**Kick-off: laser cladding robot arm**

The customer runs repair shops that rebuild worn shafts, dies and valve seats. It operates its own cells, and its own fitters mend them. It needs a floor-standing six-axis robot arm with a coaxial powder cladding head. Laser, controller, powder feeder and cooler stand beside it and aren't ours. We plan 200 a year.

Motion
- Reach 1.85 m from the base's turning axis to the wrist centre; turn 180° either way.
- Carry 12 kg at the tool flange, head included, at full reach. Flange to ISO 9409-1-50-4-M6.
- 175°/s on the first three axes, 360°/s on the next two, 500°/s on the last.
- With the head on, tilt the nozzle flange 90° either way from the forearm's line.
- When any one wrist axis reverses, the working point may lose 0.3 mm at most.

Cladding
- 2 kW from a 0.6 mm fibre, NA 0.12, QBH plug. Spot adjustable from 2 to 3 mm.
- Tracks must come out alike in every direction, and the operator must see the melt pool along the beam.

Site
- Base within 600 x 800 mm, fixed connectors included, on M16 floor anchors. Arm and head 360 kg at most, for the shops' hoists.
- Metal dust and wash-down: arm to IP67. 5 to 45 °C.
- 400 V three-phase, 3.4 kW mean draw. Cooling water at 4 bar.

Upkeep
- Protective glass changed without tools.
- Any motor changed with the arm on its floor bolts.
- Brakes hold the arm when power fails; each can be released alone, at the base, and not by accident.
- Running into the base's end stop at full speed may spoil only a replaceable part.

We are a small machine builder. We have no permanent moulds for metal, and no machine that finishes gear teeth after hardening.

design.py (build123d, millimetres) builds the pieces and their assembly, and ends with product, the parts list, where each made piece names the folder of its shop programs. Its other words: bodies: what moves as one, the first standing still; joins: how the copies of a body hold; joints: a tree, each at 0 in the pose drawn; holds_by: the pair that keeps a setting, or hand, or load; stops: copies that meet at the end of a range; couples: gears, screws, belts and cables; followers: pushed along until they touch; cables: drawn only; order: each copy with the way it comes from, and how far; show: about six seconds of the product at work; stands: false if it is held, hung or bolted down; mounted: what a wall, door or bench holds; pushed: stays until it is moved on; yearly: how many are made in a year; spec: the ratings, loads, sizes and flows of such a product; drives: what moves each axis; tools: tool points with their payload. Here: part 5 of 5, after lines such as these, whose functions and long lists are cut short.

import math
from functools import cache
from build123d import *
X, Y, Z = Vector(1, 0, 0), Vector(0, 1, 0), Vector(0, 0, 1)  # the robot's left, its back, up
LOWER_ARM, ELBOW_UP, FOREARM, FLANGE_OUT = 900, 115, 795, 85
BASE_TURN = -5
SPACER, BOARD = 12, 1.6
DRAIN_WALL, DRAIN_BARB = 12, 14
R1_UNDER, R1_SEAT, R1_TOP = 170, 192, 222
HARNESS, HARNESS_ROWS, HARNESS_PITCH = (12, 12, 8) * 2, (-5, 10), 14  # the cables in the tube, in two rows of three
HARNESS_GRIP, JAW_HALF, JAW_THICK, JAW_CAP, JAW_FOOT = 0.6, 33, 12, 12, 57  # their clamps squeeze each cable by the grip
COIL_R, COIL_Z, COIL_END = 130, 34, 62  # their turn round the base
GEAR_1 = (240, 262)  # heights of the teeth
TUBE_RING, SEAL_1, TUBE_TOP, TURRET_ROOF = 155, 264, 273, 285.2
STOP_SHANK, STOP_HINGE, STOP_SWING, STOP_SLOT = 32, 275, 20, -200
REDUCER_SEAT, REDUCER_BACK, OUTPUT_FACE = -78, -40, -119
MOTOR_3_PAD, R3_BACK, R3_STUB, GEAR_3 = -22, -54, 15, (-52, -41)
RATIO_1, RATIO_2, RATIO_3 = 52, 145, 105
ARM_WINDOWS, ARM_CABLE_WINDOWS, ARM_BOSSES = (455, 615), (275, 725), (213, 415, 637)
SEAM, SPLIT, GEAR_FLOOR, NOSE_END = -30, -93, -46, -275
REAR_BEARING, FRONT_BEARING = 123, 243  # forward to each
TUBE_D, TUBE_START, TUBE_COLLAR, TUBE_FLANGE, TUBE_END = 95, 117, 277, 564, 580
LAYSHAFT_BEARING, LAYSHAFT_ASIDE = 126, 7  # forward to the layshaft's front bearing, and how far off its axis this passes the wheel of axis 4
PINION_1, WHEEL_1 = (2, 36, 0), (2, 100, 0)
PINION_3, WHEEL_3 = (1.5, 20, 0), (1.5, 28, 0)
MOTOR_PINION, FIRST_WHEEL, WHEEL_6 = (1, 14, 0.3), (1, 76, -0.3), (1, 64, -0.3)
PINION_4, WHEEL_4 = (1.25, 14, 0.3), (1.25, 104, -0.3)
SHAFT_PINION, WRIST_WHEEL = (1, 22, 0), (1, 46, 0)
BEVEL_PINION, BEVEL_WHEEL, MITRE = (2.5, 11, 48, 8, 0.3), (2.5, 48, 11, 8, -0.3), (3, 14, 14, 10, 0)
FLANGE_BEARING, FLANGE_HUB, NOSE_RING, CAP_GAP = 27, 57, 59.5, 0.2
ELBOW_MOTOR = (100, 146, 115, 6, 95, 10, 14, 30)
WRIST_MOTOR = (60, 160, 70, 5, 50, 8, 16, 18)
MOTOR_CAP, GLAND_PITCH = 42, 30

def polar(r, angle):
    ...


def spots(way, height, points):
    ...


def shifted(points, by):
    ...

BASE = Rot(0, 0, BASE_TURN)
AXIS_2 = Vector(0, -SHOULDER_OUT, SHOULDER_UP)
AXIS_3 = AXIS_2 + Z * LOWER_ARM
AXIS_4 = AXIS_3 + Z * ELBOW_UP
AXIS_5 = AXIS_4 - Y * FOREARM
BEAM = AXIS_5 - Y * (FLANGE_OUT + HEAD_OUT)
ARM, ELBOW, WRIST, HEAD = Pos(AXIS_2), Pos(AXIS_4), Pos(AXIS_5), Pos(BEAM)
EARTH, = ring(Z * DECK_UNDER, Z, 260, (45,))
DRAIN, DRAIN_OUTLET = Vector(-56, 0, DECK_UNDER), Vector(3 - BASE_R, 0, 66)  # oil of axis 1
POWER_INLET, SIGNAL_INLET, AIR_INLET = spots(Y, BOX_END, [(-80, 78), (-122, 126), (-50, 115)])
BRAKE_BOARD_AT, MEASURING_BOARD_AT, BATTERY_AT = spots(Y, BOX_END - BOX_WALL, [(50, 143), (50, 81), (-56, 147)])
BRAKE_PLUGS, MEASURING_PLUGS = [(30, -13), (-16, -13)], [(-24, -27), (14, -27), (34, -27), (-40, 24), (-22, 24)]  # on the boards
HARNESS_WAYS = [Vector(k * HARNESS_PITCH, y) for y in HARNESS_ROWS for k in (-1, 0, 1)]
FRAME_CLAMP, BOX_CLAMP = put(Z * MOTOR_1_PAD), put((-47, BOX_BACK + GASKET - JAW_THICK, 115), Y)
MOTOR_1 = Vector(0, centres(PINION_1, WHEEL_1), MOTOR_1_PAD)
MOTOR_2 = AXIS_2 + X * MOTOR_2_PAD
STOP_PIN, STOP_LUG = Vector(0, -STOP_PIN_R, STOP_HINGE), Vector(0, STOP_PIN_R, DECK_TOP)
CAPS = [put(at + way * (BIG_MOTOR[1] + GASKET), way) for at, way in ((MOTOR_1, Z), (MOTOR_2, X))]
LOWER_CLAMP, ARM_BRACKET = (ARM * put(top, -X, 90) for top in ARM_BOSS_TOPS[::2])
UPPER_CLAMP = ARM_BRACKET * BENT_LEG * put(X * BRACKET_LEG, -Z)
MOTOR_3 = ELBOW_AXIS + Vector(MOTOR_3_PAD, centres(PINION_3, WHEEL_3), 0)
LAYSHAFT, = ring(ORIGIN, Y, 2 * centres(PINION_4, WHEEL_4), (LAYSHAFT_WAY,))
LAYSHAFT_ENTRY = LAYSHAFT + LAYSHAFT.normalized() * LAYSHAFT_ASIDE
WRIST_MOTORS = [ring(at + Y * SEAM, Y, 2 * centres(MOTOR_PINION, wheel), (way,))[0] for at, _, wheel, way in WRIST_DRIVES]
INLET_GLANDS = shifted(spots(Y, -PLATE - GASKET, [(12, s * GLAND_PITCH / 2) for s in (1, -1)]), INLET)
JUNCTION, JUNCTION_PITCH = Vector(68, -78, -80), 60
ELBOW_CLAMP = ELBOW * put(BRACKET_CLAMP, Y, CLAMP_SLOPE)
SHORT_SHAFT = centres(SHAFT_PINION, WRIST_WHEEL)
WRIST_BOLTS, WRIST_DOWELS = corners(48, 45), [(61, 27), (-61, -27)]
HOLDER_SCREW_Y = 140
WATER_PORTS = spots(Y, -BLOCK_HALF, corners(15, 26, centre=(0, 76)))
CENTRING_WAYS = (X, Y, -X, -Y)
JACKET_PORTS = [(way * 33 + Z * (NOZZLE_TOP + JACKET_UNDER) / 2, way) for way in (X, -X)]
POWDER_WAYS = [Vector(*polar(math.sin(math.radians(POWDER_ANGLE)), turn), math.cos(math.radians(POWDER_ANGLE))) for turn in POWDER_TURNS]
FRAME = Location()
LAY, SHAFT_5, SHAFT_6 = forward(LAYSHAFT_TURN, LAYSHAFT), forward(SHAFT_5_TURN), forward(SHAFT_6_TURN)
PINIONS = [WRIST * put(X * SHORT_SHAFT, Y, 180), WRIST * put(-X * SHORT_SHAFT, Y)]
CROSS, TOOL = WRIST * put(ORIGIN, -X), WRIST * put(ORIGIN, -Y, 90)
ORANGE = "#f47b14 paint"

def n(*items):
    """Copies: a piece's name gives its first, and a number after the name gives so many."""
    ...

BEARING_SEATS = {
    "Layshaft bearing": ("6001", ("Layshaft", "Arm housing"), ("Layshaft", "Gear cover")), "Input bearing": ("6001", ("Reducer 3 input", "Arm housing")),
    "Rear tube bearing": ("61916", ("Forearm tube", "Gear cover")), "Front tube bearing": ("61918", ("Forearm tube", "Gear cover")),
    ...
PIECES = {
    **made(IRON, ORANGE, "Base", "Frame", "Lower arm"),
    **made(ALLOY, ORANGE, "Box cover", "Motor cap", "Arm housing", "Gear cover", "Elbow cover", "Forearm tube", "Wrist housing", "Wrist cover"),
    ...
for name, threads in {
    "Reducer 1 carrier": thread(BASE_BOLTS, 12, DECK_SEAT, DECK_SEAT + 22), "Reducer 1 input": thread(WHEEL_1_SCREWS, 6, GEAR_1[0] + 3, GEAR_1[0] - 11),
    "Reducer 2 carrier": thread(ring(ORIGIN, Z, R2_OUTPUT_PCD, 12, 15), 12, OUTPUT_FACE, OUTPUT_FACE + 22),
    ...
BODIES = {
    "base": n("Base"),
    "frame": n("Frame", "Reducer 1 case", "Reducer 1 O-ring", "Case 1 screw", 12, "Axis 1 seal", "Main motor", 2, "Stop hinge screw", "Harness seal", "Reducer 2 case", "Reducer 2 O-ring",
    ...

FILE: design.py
# Flange sealant closes the metal joints of the oil spaces (gear cover, trunnions, flange end disc); it isn't drawn
JOINS = [[*n(a, b), how] for a, b, how in [
    ("Cable tube", "Base", "press"), ("Cable bush", "Cable tube", "press"), ("Harness seal", "Frame", "press"), ("Forearm tube", "Seal track", "press"),
    ("Stop lug", "Base", "press"), ("Elbow stop", "Arm housing", "press"), ("Stop buffer", "Stop pin", "press"),
    *[(guard, "Lower arm", "glue") for guard in n("Window edge guard", 2)], *[(pin, "Adapter plate", "press") for pin in n("Head dowel", 2)],
    ("Axis 3 pinion", "Elbow rotor", "press"), ("Axis 3 gear wheel", "Reducer 3 input", "press"),
    ("Axis 1 seal", "Frame", "press"), ("Axis 4 seal", "Gear cover", "press"), ("Axis 6 seal", "Nose cap", "press"),
    ("Short motor pinion-1", "Wrist rotor-1", "press"), ("Long motor pinion", "Wrist rotor-2", "press"), ("Short motor pinion-2", "Wrist rotor-3", "press"),
    ("Rear shaft seal", "Forearm tube", "press"), ("Front shaft seal", "Forearm tube", "press"), ("Inner shaft seal", "Outer drive shaft", "press"),
    *[(seal, "Wrist housing", "press") for seal in n("Axis 5 seal", 2)], *[(f"Wrist spur gear-{k}", f"Bevel pinion-{k}", "press") for k in (1, 2)],
    ("Axis 5 gear wheel", "Outer drive shaft", "press"), ("Axis 6 bevel gear", "Cross shaft", "press"), ("Tool flange", "Flange shaft", "press"),
    ("Axis 6 pinion", "Inner drive shaft", "press"), ("Flange dowel", "Tool flange", "press"),
    *[(pin, "Arm housing", "press") for pin in n("Gear cover dowel", 2)], *[(pin, "Forearm tube", "press") for pin in n("Wrist dowel", 2)],
    ("Splitter mirror", "Splitter holder", "glue"), ("Camera mirror", "Camera block", "glue"), *[(part, "Nozzle core", "braze") for part in n("Water jacket", "Powder tube", 3)],
    *[(barb, tube, "braze") for barb, tube in zip(n("Hose barb", 3), n("Powder tube", 3))]]]
# Inner rings are pressed onto their journals, but for the pilot bearing's. The outer rings of the tube's and the flange's bearings are pressed into N7 seats; the others lie in H7 bores, against shoulders.
for name, (_, *seats) in BEARING_SEATS.items():
    for k, pair in enumerate(seats, 1):
        for ring_name, carrier in zip(("inner", "outer"), n(*pair)):
            next(body for body in BODIES.values() if carrier in body).append(f"{name} {ring_name}-{k}")
            if name != "Pilot bearing" if ring_name == "inner" else name in ("Rear tube bearing", "Front tube bearing", "Flange bearing"):
                JOINS.append([f"{name} {ring_name}-{k}", carrier, "press"])


def hinge(name, on, moves, at, axis, *limits):
    return {"name": name, "type": "hinge", "on": on, "moves": moves, "at": at, "axis": axis, **({"range": limits} if limits else {})}


def shaft_joint(name, on, at, axis):
    return hinge(name, on, name, at, axis)


def couple(follows, drive, ratio, *between, **more):
    return {"follows": follows, "drive": drive, "ratio": ratio, "between": n(*between), **more}


def drive(joint, motor, rotor, rated, peak, speed, **more):
    return {"joint": joint, "by": n(motor, rotor), "rated": rated, "peak": peak, "speed": speed, "brake": True, **more}


def flow(of, bar, inlet, outlet):
    return {"of": of, "bar": bar, "in": BEAM + inlet, "out": BEAM + outlet, "bore": 2}


def step(way, travel, *items):
    return {"put": [item for item in items if str(item)[0] == "@"] or n(*items), "from": way, "travel": travel}


def bearing(way, travel, name, k=1):
    return step(way, travel, f"{name} inner-{k}", f"{name} outer-{k}")


def group(name, first, *rest):
    return {"group": name, "steps": [{"put": n(*first)}, *rest]}


def side_of(place):
    return place.x_axis.direction


REAR = BASE.y_axis.direction
CLAMP_UP = UPPER_CLAMP.z_axis.direction
ORDER = [
    {"put": n("Base")},
    step(Z, 60, "Cable tube"), step(Z, 150, "Cable tube O-ring"), step(Z, 20, "Drain O-ring"), step(Z, 70, "Stop lug"),
    group("reducer 1", ["Reducer 1 case", "Reducer 1 carrier", "Reducer 1 input"], step(Z, 60, "Reducer 1 O-ring"), step(Z, 30, "Axis 1 gear wheel"), step(Z, 40, "Axis 1 gear screw", 6)),
    group("stop pin", ["Stop pin"], step(Z, 150, "Stop buffer")),
    group("frame", ["Frame"], step(-Z, 130, "Axis 1 seal"), step(-Z, 120, "@reducer 1"), step(-Z, 60, "Case 1 screw", 12), step(-Z, 130, "@stop pin"), step(-Y, 130, "Stop hinge screw")),
    step(Z, 170, "@frame"), step(-Z, 180, "Carrier 1 screw", 12),
    group("motor 1", ["Main motor-1", "Main rotor-1"], step(-Z, 60, "Axis 1 pinion"), step(-Z, 20, "Pinion washer"), step(-Z, 30, "Pinion screw with thread lock")),
    step(Z, 20, "Main motor O-ring-1"), step(Z, 100, "@motor 1"), step(Z, 300, "Main motor screw", 4),
    group("reducer 2", ["Reducer 2 case", "Reducer 2 carrier", "Reducer 2 input"], step(X, 60, "Reducer 2 O-ring")),
    step(-X, 110, "@reducer 2"), step(-X, 70, "Case 2 screw", 12),
    step(X, 80, "Main motor O-ring-2"), step(X, 120, "Main motor-2", "Main rotor-2"), step(X, 300, *n("Main motor screw", 8)[4:]), step(X, 80, "Frame oil plug", 3), step(Z, 30, "Frame oil plug-4"),
    group("lower arm", ["Lower arm"], step(X, 40, "Damper", 4), step(X, 50, "Damper core", 4), step(X, 70, "Damper screw", 4)),
    step(-X, 80, "@lower arm"), step(-X, 130, "Carrier 2 screw", 12),
    group("input 3", ["Reducer 3 input"], step(X, 30, "Axis 3 gear wheel"), bearing(X, 20, "Input bearing")),
    group("reducer 3", ["Reducer 3 case", "Reducer 3 carrier"], step(X, 60, "Reducer 3 O-ring"), step(X, 50, "@input 3")),
    group("motor 3", ["Elbow motor", "Elbow rotor"], step(-X, 40, "Axis 3 pinion")),
    group("arm housing", ["Arm housing"], step(-X, 70, "@reducer 3"), step(-X, 60, "Case 3 screw", 12), step(-X, 50, "Elbow stop"),
          step(Y, 80, "Harness connector block"), step(Y, 80, "Connector block screw", 2), step(X, 180, "Elbow motor O-ring"), step(X, 220, "@motor 3"),
          step(X, 190, "Elbow motor screw", 4), step(-Y, 30, "Gear cover dowel", 2)),
    step(X, 80, "@arm housing"), step(-X, 100, "Carrier 3 screw", 12),
    group("outer shaft", ["Outer drive shaft"], bearing(-Y, 60, "Outer shaft bearing", 2)),
    group("inner shaft", ["Inner drive shaft"], step(side_of(SHAFT_6), 10, "Inner shaft key-2"), step(-Y, 40, "Axis 6 pinion")),
    group("layshaft", ["Layshaft"], bearing(-Y, 20, "Layshaft bearing", 2), step(side_of(LAY), 10, "Layshaft key"), step(Y, 40, "Layshaft gear"), bearing(Y, 20, "Layshaft bearing")),
    group("tube", ["Forearm tube"], step(Y, 180, "Seal track"), step(-Y, 20, "Wrist dowel", 2)),
    group("forearm", ["Gear cover"], bearing(Y, 70, "Rear tube bearing"), bearing(-Y, 50, "Front tube bearing"), step(-Y, 30, "Axis 4 seal"),
          step(-Y, 180, "@tube"), step(-Y, 540, "@outer shaft"), step(-Y, 50, "Front shaft seal"), step(Y, 70, "Rear shaft seal"), bearing(Y, 70, "Outer shaft bearing"),
          step(Y, 80, "Axis 4 shim"), step(Y, 80, "Axis 4 gear wheel"), step(Y, 80, "Axis 4 gear screw", 8),
          step(side_of(SHAFT_5), 20, "Outer shaft key"), step(Y, 60, "Axis 5 gear wheel"), step(Y, 20, "Circlip"),
          {"put": ["@layshaft"], "path": [Y * (LAYSHAFT_BEARING - TUBE_START - 0.5), LAYSHAFT_ENTRY - LAYSHAFT, Y * 90]}, step(-Y, 610, "@inner shaft"),
          step(Y, 40, "Inner shaft seal"), step(side_of(SHAFT_6), 10, "Inner shaft key-1"), step(Y, 40, "Axis 6 gear wheel"), bearing(Y, 20, "Tail bearing")),
    step(-Y, 80, "@forearm"), step(-Y, 220, "Gear cover screw", 9), step(Y, 20, "Wrist motor O-ring", 3),
    *[s for k, pinion in enumerate(("Short motor pinion-1", "Long motor pinion", "Short motor pinion-2"), 1)
      for s in (group(f"motor {3 + k}", [f"Wrist motor-{k}", f"Wrist rotor-{k}"], step(-Y, 30, pinion)), step(Y, 200, f"@motor {3 + k}"))],
    step(Y, 180, "Wrist motor screw", 12), step(X, 40, "Elbow oil plug", 2), step(-Y, 30, "Elbow oil plug-3", "Elbow oil plug-4"),
    *[s for k, place in enumerate(PINIONS, 1) for s in [group(
        f"pinion {4 + k}", [f"Bevel pinion-{k}"], bearing(Y, 150, "Pinion bearing", 2 * k - 1), step(Y, 150, f"Pinion spacer-{k}"), step(Y, 150, f"Pinion holder-{k}"), bearing(Y, 50, "Pinion bearing", 2 * k),
        step(side_of(place), 20, f"Pinion key-{k}"), step(Y, 50, f"Wrist spur gear-{k}"), step(Y, 20, f"Pinion nut-{k}"))]],
    group("flange shaft", ["Flange shaft"], step(-Y, 60, "Flange shim"), bearing(-Y, 60, "Flange bearing"), bearing(-Y, 50, "Flange bearing", 2), step(Z, 20, "Flange key")),
    group("nose cap", ["Nose cap"], step(Y, 20, "Nose cap O-ring"), step(-Y, 30, "Axis 6 seal")),
    group("tilt", ["Tilt housing"], step(-Y, 70, "@flange shaft"), step(-Y, 40, "@nose cap"), step(-Y, 40, "Nose cap screw", 4), step(-Y, 40, "Tool flange"),
          step(-Y, 30, "Flange end disc"), step(-Y, 40, "Flange screw with thread lock"), step(-Y, 20, "Flange dowel")),
    group("left trunnion", ["Left trunnion"], bearing(X, 30, "Tilt bearing")),
    group("right trunnion", ["Trunnion"], step(X, 50, "Tilt shim-2"), bearing(X, 40, "Tilt bearing", 2)),
    group("cross shaft", ["Cross shaft"], step(-X, 50, "Cross shim-1"), bearing(-X, 50, "Cross bearing"), step(-X, 40, "Cross spacer"), step(-X, 50, "@right trunnion"), bearing(-X, 30, "Cross bearing", 2),
          step(-X, 20, "Cross shim-2"), step(side_of(CROSS), 10, "Cross shaft key"), step(-X, 40, "Axis 6 bevel gear"), step(-X, 20, "Flange end disc-2"), step(-X, 30, "Flange screw with thread lock-2")),
    *[group(f"wrist cover {k}", [f"Wrist cover-{k}"], step(way, 20, f"Wrist cover O-ring-{k}")) for k, way in ((1, -X), (2, X))],
    group("wrist", ["Wrist housing"], step(X, 50, "Axis 5 seal-1"), step(-X, 50, "Axis 5 seal-2"),
          bearing(Y, 70, "Pilot bearing"), step(Y, 180, "@pinion 5"), step(Y, 180, "@pinion 6"),
          step(X, 30, "Holder screw-1"), step(-X, 30, "Holder screw-2"), step(-Y, 130, "@tilt"),
          step(X, 60, "@left trunnion"), step(X, 30, "Tilt shim-1"), step(X, 40, "Axis 5 bevel gear"), step(X, 60, "Bevel gear screw", 6),
          step(-X, 70, "@cross shaft"), step(-X, 60, "Trunnion screw", 6),
          *[s for k, way in ((1, X), (2, -X)) for s in (step(way, 30, f"@wrist cover {k}"), step(way, 40, *n("Wrist cover screw", 8 * k)[-8:]))],
          step(X, 30, "Wrist oil plug", 3), step(-X, 30, "Wrist oil plug-4"), step(Y, 20, "Wrist O-ring")),
    step(-Y, 70, "@wrist"),
    *[{"put": [screw], "path": [Y * 50, X * 2 * u]} for screw, (u, _) in zip(n("Wrist screw", 4), WRIST_BOLTS)],
    step(-Y, 30, "Inlet gasket"), step(-Y, 30, "Inlet plate"), step(-Y, 40, "Inlet plate screw", 4), step(-Y, 40, "Inlet gland", 2),
    group("bracket", ["Cable bracket"], step(Y, 20, "Elbow cable clamp"), step(-Y, 50, "Elbow clamp screw"), step(Y, 20, "Elbow clamp nut")),
    step(-Y, 160, "@bracket"), step(-Y, 30, "Bracket screw with thread lock", 2),
    step(Y, 200, "Elbow gasket"), step(Y, 200, "Elbow cover"), step(Y, 300, "Elbow cover screw", 7),
    group("arm bracket", ["Arm bracket"], step(CLAMP_UP, 30, "Arm cable clamp-2"), step(-CLAMP_UP, 50, "Arm clamp screw-2"), step(CLAMP_UP, 20, "Arm clamp nut")),
    step(-X, 30, "Window edge guard", 2), step(-X, 30, "Arm cable clamp"), step(-X, 50, "Arm clamp screw"), step(-X, 40, "@arm bracket"), step(-X, 80, "Arm bracket screw", 2),
    step(Z, 40, "Motor cap gasket-1"), step(Z, 40, "Motor cap-1"), step(Z, 70, "Motor cap screw", 8), step(X, 30, "Motor gland", 2),
    step(X, 40, "Motor cap gasket-2"), step(X, 40, "Motor cap-2"), step(X, 70, *n("Motor cap screw", 16)[8:]), step(Y, 30, "Motor gland-3", "Motor gland-4"),
    *[group(f"harness clamp {k}", [f"Harness clamp-{k}"], step(way, 20, f"Harness clamp bar-{k}"), step(way, 20, f"Harness clamp cap-{k}"), step(way, 50, *n("Harness clamp screw", 2 * k)[-2:]))
      for k, way in ((1, -Y), (2, Z))],
    group("box cover", ["Box cover"], step(REAR, 20, "Power connector gasket", "Signal connector gasket"),
          step(REAR, 40, "Power connector"), step(REAR, 40, "Power connector screw", 4), step(REAR, 40, "Signal connector"),
          step(REAR, 30, "Signal connector screw", 4), step(REAR, 30, "Air port plug"), step(REAR, 30, "Brake button cap", 6), step(REAR, 30, "Button guard"), step(REAR, 30, "Button guard screw", 2),
          step(-REAR, 130, "Board spacer", 8), step(-REAR, 120, "Brake release board", "Measuring board"), step(-REAR, 120, "Board screw", 8), step(-REAR, 120, "Backup battery"), step(-REAR, 120, "Battery screw", 2),
          step(-REAR, 30, "@harness clamp 2"), step(-REAR, 40, "Box clamp screw", 2)),
    step(REAR, 30, "Box gasket"), step(REAR, 30, "@box cover"), step(REAR, 140, "Box cover screw", 4),
    step(-Z, 150, "Earth lug"), step(-Z, 150, "Earth lock washer"), step(-Z, 150, "Earth screw"),
    step(-Z, 150, "Drain fitting"), step(-side_of(BASE), 70, "Drain union"), step(-Z, 150, "Cable bush"), {"put": n("Harness seal"), "path": [Z * 14, X * 150]},
    {"put": ["@harness clamp 1"], "path": [Z * 5, X * 180]}, step(Z, 330, "Frame clamp screw", 2),
    step(-Z, 30, "Floor gasket"), step(-Z, 30, "Floor plate"), step(-Z, 30, "Floor plate screw", 24),
    step(REAR, 220, "Guard plate"), step(Z, 30, "Guard screw", 4), step(Z, 20, "Level pad"), step(Z, 30, "Level pad screw"),
    group("adapter", ["Adapter plate"], step(-Y, 20, "Head dowel", 2)),
    step(-Y, 30, "@adapter"), step(-Y, 40, "Adapter screw", 4), step(-Y, 30, "Splitter block"), step(-Y, 130, "Head screw", 4),
    group("splitter", ["Splitter holder"], step(Y, 20, "Splitter mirror")), step(-Y, 70, "@splitter"), step(-Y, 20, "Splitter screw", 4),
    step(Z, 20, "Collimator block"), step(Z, 90, "Collimating lens"), step(Z, 90, "Lens O-ring-1"), step(Z, 90, "Collimator sleeve"), step(Z, 20, "Water plug", 2),
    step(Z, 20, "Fibre socket"), step(Z, 180, "Upper tie screw", 4), step(Z, 30, "Fibre receiver"),
    step(X, 30, "Camera block"), step(X, 110, "Camera block screw", 4), step(Z, 110, "Camera mirror"), step(Z, 30, "Camera barrel"), step(Z, 30, "Camera"),
    step(-Y, 20, "Camera lid"), step(-Y, 30, "Camera lid screw", 2),
    group("drawer", ["Window drawer"], step(Y, 60, "Drawer gasket"), step(Z, 20, "Protective window"), step(Z, 20, "Window seal")),
    group("focus", ["Focus block"], step(Z, 40, "Focusing lens"), step(Z, 40, "Lens O-ring-2"), step(Z, 40, "Focus sleeve"), step(-Y, 70, "@drawer"), step(-Y, 20, "Drawer screw", 2)),
    step(-Z, 20, "@focus"), step(-Z, 20, "Outer nozzle sleeve"), step(-Z, 150, "Lower tie screw", 4),
    *[step(way, 50, screw) for way, screw in zip(CENTRING_WAYS, n("Centring screw", 4))], step(X, 20, "Hose clip screw", 3),
    group("nozzle", ["Nozzle core"], step(Z, 40, "Water jacket"), *[step(way, 20, part) for way, part in zip(2 * POWDER_WAYS, n("Powder tube", 3, "Hose barb", 3))], step(-Z, 20, "Nozzle tip"),
          step(Z, 40, "Inner nozzle sleeve")),
    step(-Z, 60, "@nozzle"), step(X, 20, "Sleeve screw-1"), step(-Y, 20, "Sleeve screw-2"),
    step(-Y, 20, "Hose fitting", 4), step(X, 20, "Hose fitting-5", "Hose fitting-6"), step(-X, 20, "Hose fitting-7"),
]


def way_on(body, link, *points):
    """Points (x, y, z, heading) of a cable in a link's coordinates."""
    return [[body, (link * Pos(p[:3])).position, ((link * Pos(p[3])).position - link.position).normalized()] for p in points]


def cable(d, *ways, finish="black rubber"):
    return {"d": d, "finish": finish, "through": [p for way in ways for p in way]}


def bend(start, heading, toward, r, *angles):
    """Points of a cable that turns on a radius."""
    return [(*(start + heading * r * sin + toward * r * (1 - cos)), heading * cos + toward * sin) for cos, sin in (polar(1, a) for a in angles)]


def jog(start, end, heading):
    """Points of a cable that steps aside in two like bends."""
    chord = end - start
    aside, half = chord - heading * chord.dot(heading), chord.get_angle(heading)
    r = chord.length ** 2 / 4 / aside.length
    return bend(start, heading, aside.normalized(), r, 0, half, 2 * half) + bend(end, heading, -aside.normalized(), r, -half, 0)


def through_axis_1(plug, k, leaving, onward, straight=2, **finish):
    """From a plug to the box cover's clamp as the k-th of six, once round the base, up the cable tube to the frame's clamp, and out of it on a bend (bearing, radius, angles).
    The 1.2 m between the clamps take up the turn of 180 degrees, and let the cover be drawn off and laid down."""
    x, y, _ = HARNESS_WAYS[k]
    rise, r, (way, *arc) = y - sum(HARNESS_ROWS) / 2, COIL_R - x, leaving
    clamp, z = (BOX_CLAMP * Pos(x, sum(HARNESS_ROWS) - y)).position, COIL_Z + rise
    return cable(HARNESS[k], way_on("base", BASE, (*plug, -Y), *jog(plug - Y * straight, clamp + Y * JAW_THICK, -Y), *jog(clamp, Vector(-r, 0, z), -Y),
                                    *bend(Vector(-r, 0, z), -Y, X, r, 60, 120, 180), *bend(Vector(r, COIL_END, z), Y, -X, r - COIL_R / 2, 0, 90, 180)),
                 way_on("frame", FRAME, (x, y, COIL_Z + COIL_END, Z), (x, y, TUBE_TOP, Z)), way_on("frame", FRAME_CLAMP, *bend(Vector(x, y, JAW_THICK), Z, Vector(*polar(1, way)), *arc)), onward, **finish)


def through_clamp(body, clamp, y):
    return way_on(body, clamp, (-14, y, 11, X), (14, y, 11, X))


def up_the_arm(side):
    """The loop round the shoulder, the run inside the lower arm from clamp to clamp, and the loop under the elbow."""
    y, gland_at, plug = side * GLAND_PITCH / 2, INLET_GLANDS[side < 0], JUNCTION + Vector(19 * side, 15, -5)
    over, r = Vector(plug.X - gland_at.X, 0, plug.Z - gland_at.Z).normalized(), 39 - 3 * side
    return (way_on("frame", FRAME, (-160, 28 + 0.6 * y, 308, (-1, -0.3, -0.1)))
            + way_on("lower arm", ARM, (-250 - 0.4 * y, y - 2, -70, (-0.1, -0.9, 1)), (-246, y - 38, 90, (0.1, 0.1, 1))) + through_clamp("lower arm", LOWER_CLAMP, y)
            + way_on("lower arm", ARM, (-192, 0.6 * y, ARM_CABLE_WINDOWS[0] + 4, (1, 0, 1.1)), (-154, 0.6 * y, 380, Z), (-146, 0.6 * y, 630, Z)) + through_clamp("lower arm", UPPER_CLAMP, -y)
            + way_on("lower arm", ARM, (-284 - 0.4 * y, 0.6 * y - 36, 860, (-0.5, -0.6, 1)))
            + way_on("elbow", ELBOW, (-262, -112, -76 + 0.45 * y, (1, -0.8, 0.5)), (-136, -152, -43 + 0.45 * y, (1, -0.1, -0.15)))
            + way_on("elbow", ELBOW_CLAMP, (-52, -0.6 * y - 6, 11, (1, 0.15 - 0.01 * y, 0))) + through_clamp("elbow", ELBOW_CLAMP, -y)
            + way_on("elbow", ELBOW, *bend(gland_at - Y * 19, Y, Vector(-1, 0, -0.008 * y).normalized(), 40, -90, -60, -30, 0),
                     *bend(gland_at + Y * (plug - gland_at).Y, Y, over, r, 0, 30, 60, 90), *bend(plug, -Y, -over, r, -60, -30, 0)))


def to_motor_1(side):
    y = side * GLAND_PITCH / 2
    return (way_on("frame", FRAME, (76, 50 + 0.4 * y, 376 - 0.6 * y, (1, 0.7, 0.7)), (140, MOTOR_1.Y + y - 20, 470, (0.3, 0.4, 1)), (146, MOTOR_1.Y + y, 530, (-0.1, 0, 1)))
            + way_on("frame", CAPS[0], (96, y, 19, -X), (48, y, 19, -X), (6, y, 7, (-1, 0, -0.2))))


def to_motor_2(side):
    z = side * GLAND_PITCH / 2
    return (way_on("frame", FRAME, (158, 22 - 0.7 * z, 277, (1, -0.1, 0)), (214 - z / 2, 12, 350, (0.3, -0.1, 1)))
            + way_on("frame", CAPS[1], (96, z, 19, -X), (48, z, 19, -X), (6, z, 7, (-1, 0, -0.2))))


def in_elbow(port, *points):
    x = JUNCTION.X - 21 + 6 * port
    return cable(5, way_on("elbow", ELBOW, (x, JUNCTION.Y + 20, JUNCTION.Z + 6, Y), (x, SEAM + 2, -66, (0, 1, 0.8)), (x, 10, -48, Y), *points))


POWER_PINS = [POWER_INLET + Vector(x, -22, 0) for x in (-24, 0, 24)]
*RESOLVER_PLUGS, LINE_PLUG, BATTERY_PLUG = shifted(spots(Y, -SPACER - BOARD - 4, MEASURING_PLUGS), MEASURING_BOARD_AT)
BRAKE_SUPPLY_PLUG, BRAKE_LINES_PLUG = shifted(spots(Y, -SPACER - BOARD, [(-x, y) for x, y in BRAKE_PLUGS]), BRAKE_BOARD_AT)
SOCKET_Y = SEAM + WRIST_MOTOR[1] + 11

# Rails, all from the controller, which stands in a cabinet of its own with the laser and is left out:
#   six drive outputs, 3 x 400 V: 15 A peak to motors 1 and 2 (each a servo cable 4G1.5 + 2 x 0.75 mm2, 12 across), 7 A to motor 3 and 4 A to motors 4 to 6 (one cable, 18 x 0.75 mm2), through the power connector (16 A)
#   earth: a core in each power cable to the motors' cases, and a wire of its own from the connector to the stud in the base; the fuses are the controller's
#   24 V, 4 A for the brakes: power connector, brake release board (a button, a diode and a 47 V clamp for each brake), then the 0.75 pair of motors 1 and 2; motors 3 to 6 have a core each and a common return
#   In a power cut a 24 V 7 Ah battery, shipped with the arm, plugs into the power connector and feeds only the brake buttons
#   24 V, 0.2 A and RS-485: signal connector, measuring board; it excites and reads each of the six resolvers through three twisted pairs in the signal cables
#   3.6 V, 0.3 mA from the battery while the controller is off: it keeps the turn counts for over two years
#   The stop circuit opens the controller's motor contactors and its release line to the brakes, which springs then apply. Fibre, camera lead, water, gas and powder hoses belong to the cell.
CABLES = [
    through_axis_1(POWER_PINS[0], 3, (155, 42, 0, 45, 90), up_the_arm(-1)),  # power and brakes of motors 3 to 6
    through_axis_1(RESOLVER_PLUGS[0], 4, (145, 52, 0, 45, 90), up_the_arm(1)),  # resolvers 3 to 6
    through_axis_1(POWER_PINS[1], 0, (32, 52, 0, 30, 60), to_motor_1(-1), finish=ORANGE),  # power and brake of motor 1
    through_axis_1(RESOLVER_PLUGS[1], 5, (50, 30, 0, 55), to_motor_1(1), finish=ORANGE),  # resolver 1
    through_axis_1(POWER_PINS[2], 1, (25, 40, 0, 45, 90), to_motor_2(-1), finish=ORANGE),  # power and brake of motor 2
    through_axis_1(RESOLVER_PLUGS[2], 2, (12, 28, 0, 45, 90), to_motor_2(1), 24, finish=ORANGE),  # resolver 2
    *[in_elbow(port + k, (JUNCTION.X - 21 + 6 * (port + k), 120, -48, Y), ((at.X + s * 14 + 60) / 2, SOCKET_Y + 26 + 7 * lane, (at.Z - 48) / 2, (at.X + s * 14 - 60, 0, at.Z + 48)),
               (at.X + s * 14, SOCKET_Y, at.Z, -Y))
      for at, port, lane in zip(WRIST_MOTORS, (2, 4, 0), (2, 0, 1)) for k, s in enumerate((-1, 1))],  # power and resolver of motors 4, 5 and 6
    *[in_elbow(6 + k, (83 + 6 * k, 92, -48, Y), (83 + 5 * k, 122 + 12 * k, -78 - 14 * k, -Z), (MOTOR_3.X + ELBOW_MOTOR[1] - 40, MOTOR_3.Y + 61, MOTOR_3.Z + s * 14, -Y))
      for k, s in enumerate((1, -1))],  # power and resolver of motor 3
    cable(6, way_on("base", BASE, (*(POWER_INLET + Vector(12, -22, 10)), -Y), (-26, 348, 114, (1, 0, 0.5)), (*BRAKE_SUPPLY_PLUG, Y))),  # brake supply
    cable(6, way_on("base", BASE, (*BRAKE_LINES_PLUG, -Y), (10, 352, 104, (-1, 0, -0.4)), (*(POWER_INLET + Vector(34, -22, 10)), Y))),  # brake lines
    cable(6, way_on("base", BASE, (*(SIGNAL_INLET - Y * 18), -Y), (-40, 338, 128, X), (*LINE_PLUG, Y))),  # supply and RS-485
    cable(3, way_on("base", BASE, (*(BATTERY_AT + Vector(20, -20, 0)), -Y), (20, 350, 124, (1, 0, -0.4)), (*BATTERY_PLUG, Y))),  # battery
    cable(4, way_on("base", BASE, *jog(POWER_INLET + Vector(34, -22, -10), Vector(40, 212, 88), -Y), (90, 162, 94, X), (140, 212, 100, Y), (90, 262, 100, -X), (28, 200, 88, -Y),
                    *bend(EARTH + Vector(8, 0, -12), Z, Vector(*polar(1, 135)), 30, -90, 0)), finish="yellow plastic"),  # protective earth, with a loop that lets the cover come off
    cable(10, way_on("base", BASE, *bend(DRAIN - Z * 20, -Z, -X, DRAIN.Z - 20 - DRAIN_OUTLET.Z, 0, 45, 90), (*(DRAIN_OUTLET + X * (DRAIN_WALL + DRAIN_BARB)), -X))),  # drain hose of axis 1
]

BEVEL_RATIO, WRIST_RATIO = BEVEL_WHEEL[1] / BEVEL_PINION[1], -WRIST_WHEEL[1] / SHAFT_PINION[1]
product = {
    "name": "Six-axis laser cladding robot arm",
    "yearly": 200,
    "pieces": PIECES,
    "bodies": BODIES,
    "joins": JOINS,
    "joints": [
        hinge("axis 1", "base", "frame", Z * R1_SEAT, Z, -180 + BASE_TURN, 180 + BASE_TURN),
        hinge("axis 2", "frame", "lower arm", AXIS_2 + X * REDUCER_SEAT, X, -95, 155),
        hinge("axis 3", "lower arm", "elbow", AXIS_3 + X * REDUCER_SEAT, X, -180, 75),
        hinge("axis 4", "elbow", "forearm", AXIS_4 - Y * FRONT_BEARING, -Y, -400, 400),
        hinge("axis 5", "forearm", "tilt", AXIS_5, X, -120, 120),
        hinge("axis 6", "tilt", "tool", AXIS_5 - Y * (FLANGE_BEARING + 15), -Y, -400, 400),
        {**hinge("stop pin", "frame", "stop pin", STOP_PIN, Y, -STOP_SWING, STOP_SWING), "holds_by": "load"},
        shaft_joint("centre gear", "frame", Z * GEAR_1[0], Z),
        shaft_joint("rotor 1", "frame", MOTOR_1, Z),
        shaft_joint("rotor 2", "frame", MOTOR_2, X),
        shaft_joint("input 3", "elbow", AXIS_3 + X * R3_BACK, X),
        shaft_joint("rotor 3", "elbow", AXIS_4 + MOTOR_3, X),
        shaft_joint("layshaft", "elbow", AXIS_4 + LAYSHAFT + Y * SPLIT, -Y),
        *[shaft_joint(f"rotor {k}", "elbow", AXIS_4 + at, -Y) for k, at in enumerate(WRIST_MOTORS, 4)],
        shaft_joint("outer shaft", "forearm", AXIS_4 - Y * TUBE_COLLAR, -Y),
        shaft_joint("inner shaft", "forearm", AXIS_4 - Y * TUBE_COLLAR, -Y),
        *[shaft_joint(f"pinion {k}", "forearm", place.position + Y * HOLDER_SCREW_Y, -Y) for k, place in enumerate(PINIONS, 5)],
        shaft_joint("cross shaft", "tilt", AXIS_5 - X * SHORT_SHAFT, X),
    ],
    "stops": [{"joint": "stop pin", "at": s * STOP_SWING, "between": n("Stop pin", "Frame")} for s in (-1, 1)],
    "followers": [{"joint": "stop pin", "between": n("Stop buffer", "Stop lug"), "pushed": True}],
    "couples": [
        couple("centre gear", "axis 1", RATIO_1, "Reducer 1 input", "Reducer 1 carrier", unit=True),
        couple("rotor 1", "centre gear", -WHEEL_1[1] / PINION_1[1], "Axis 1 pinion", "Axis 1 gear wheel"),
        couple("rotor 2", "axis 2", RATIO_2, "Reducer 2 input", "Reducer 2 carrier", unit=True),
        couple("input 3", "axis 3", -RATIO_3, "Reducer 3 input", "Reducer 3 carrier", unit=True),
        couple("rotor 3", "input 3", -WHEEL_3[1] / PINION_3[1], "Axis 3 pinion", "Axis 3 gear wheel"),
        couple("layshaft", "axis 4", -WHEEL_4[1] / PINION_4[1], "Layshaft", "Axis 4 gear wheel"),
        couple("rotor 4", "layshaft", -FIRST_WHEEL[1] / MOTOR_PINION[1], "Short motor pinion-1", "Layshaft gear"),
        couple("pinion 5", "axis 5", BEVEL_RATIO, "Bevel pinion-1", "Axis 5 bevel gear"),
        couple("outer shaft", "pinion 5", WRIST_RATIO, "Outer drive shaft", "Wrist spur gear-1"),
        couple("rotor 5", "outer shaft", -FIRST_WHEEL[1] / MOTOR_PINION[1], "Long motor pinion", "Axis 5 gear wheel"),  # it follows the sum of outer shaft and axis 4
        couple("cross shaft", "axis 6", 1, "Cross shaft", "Flange shaft"),
        couple("pinion 6", "cross shaft", -BEVEL_RATIO, "Bevel pinion-2", "Axis 6 bevel gear"),  # it follows the sum of cross shaft and axis 5
        couple("inner shaft", "pinion 6", WRIST_RATIO, "Axis 6 pinion", "Wrist spur gear-2"),
        couple("rotor 6", "inner shaft", -WHEEL_6[1] / MOTOR_PINION[1], "Short motor pinion-2", "Axis 6 gear wheel"),  # it follows the sum of inner shaft and axis 4
    ],
    "drives": [
        drive("axis 1", "Main motor-1", "Main rotor-1", 980, 2450, 175),
        drive("axis 2", "Main motor-2", "Main rotor-2", 1225, 3060, 175),
        drive("axis 3", "Elbow motor", "Elbow rotor", 412, 1030, 175),
        drive("axis 4", "Wrist motor-1", "Wrist rotor-1", 50, 110, 360),
        drive("axis 5", "Wrist motor-2", "Wrist rotor-2", 45, 100, 360, **{"with": "axis 4"}),
        drive("axis 6", "Wrist motor-3", "Wrist rotor-3", 15, 36, 500, **{"with": "axis 5"}),  # it turns with axis 4 as well
    ],
    "tools": [{"on": "Tool flange-1", "at": AXIS_5 - Y * FLANGE_OUT, "payload_kg": 12}],  # the head is a part of this load
    "cables": CABLES,
    "order": ORDER,
    "show": [
        {"move": {"axis 1": -35, "axis 2": 30, "axis 3": 5, "axis 5": -35}, "seconds": 1.2},
        {"move": {"axis 2": 48, "axis 3": -26, "axis 5": -22}, "seconds": 1, "steady": True},
        {"move": {"axis 1": 30}, "seconds": 1.2, "steady": True},
        {"move": {"axis 1": 70, "axis 2": 25, "axis 3": 10, "axis 4": 60, "axis 5": -55, "axis 6": -70}, "seconds": 1},
        {"move": {"axis 1": 150, "axis 2": 10, "axis 3": 15, "axis 4": -60, "axis 5": -45, "axis 6": 70}, "seconds": 1.2},
        {"move": {f"axis {k}": 0 for k in range(1, 7)}, "seconds": 1.4},
    ],
    "stands": False,
    "mounted": ["Base-1"],
    "spec": {"grams": 284000 + 7000, "ip": 67, "volts": 400, "watts": 3400, "celsius": [5, 45],
             "flows": [*[flow("water", 4, WATER_PORTS[k] - Y * 12, WATER_PORTS[k + 1] - Y * 12) for k in (0, 2)], flow("water", 4, *[at + way * 12 for at, way in JACKET_PORTS])]},
}
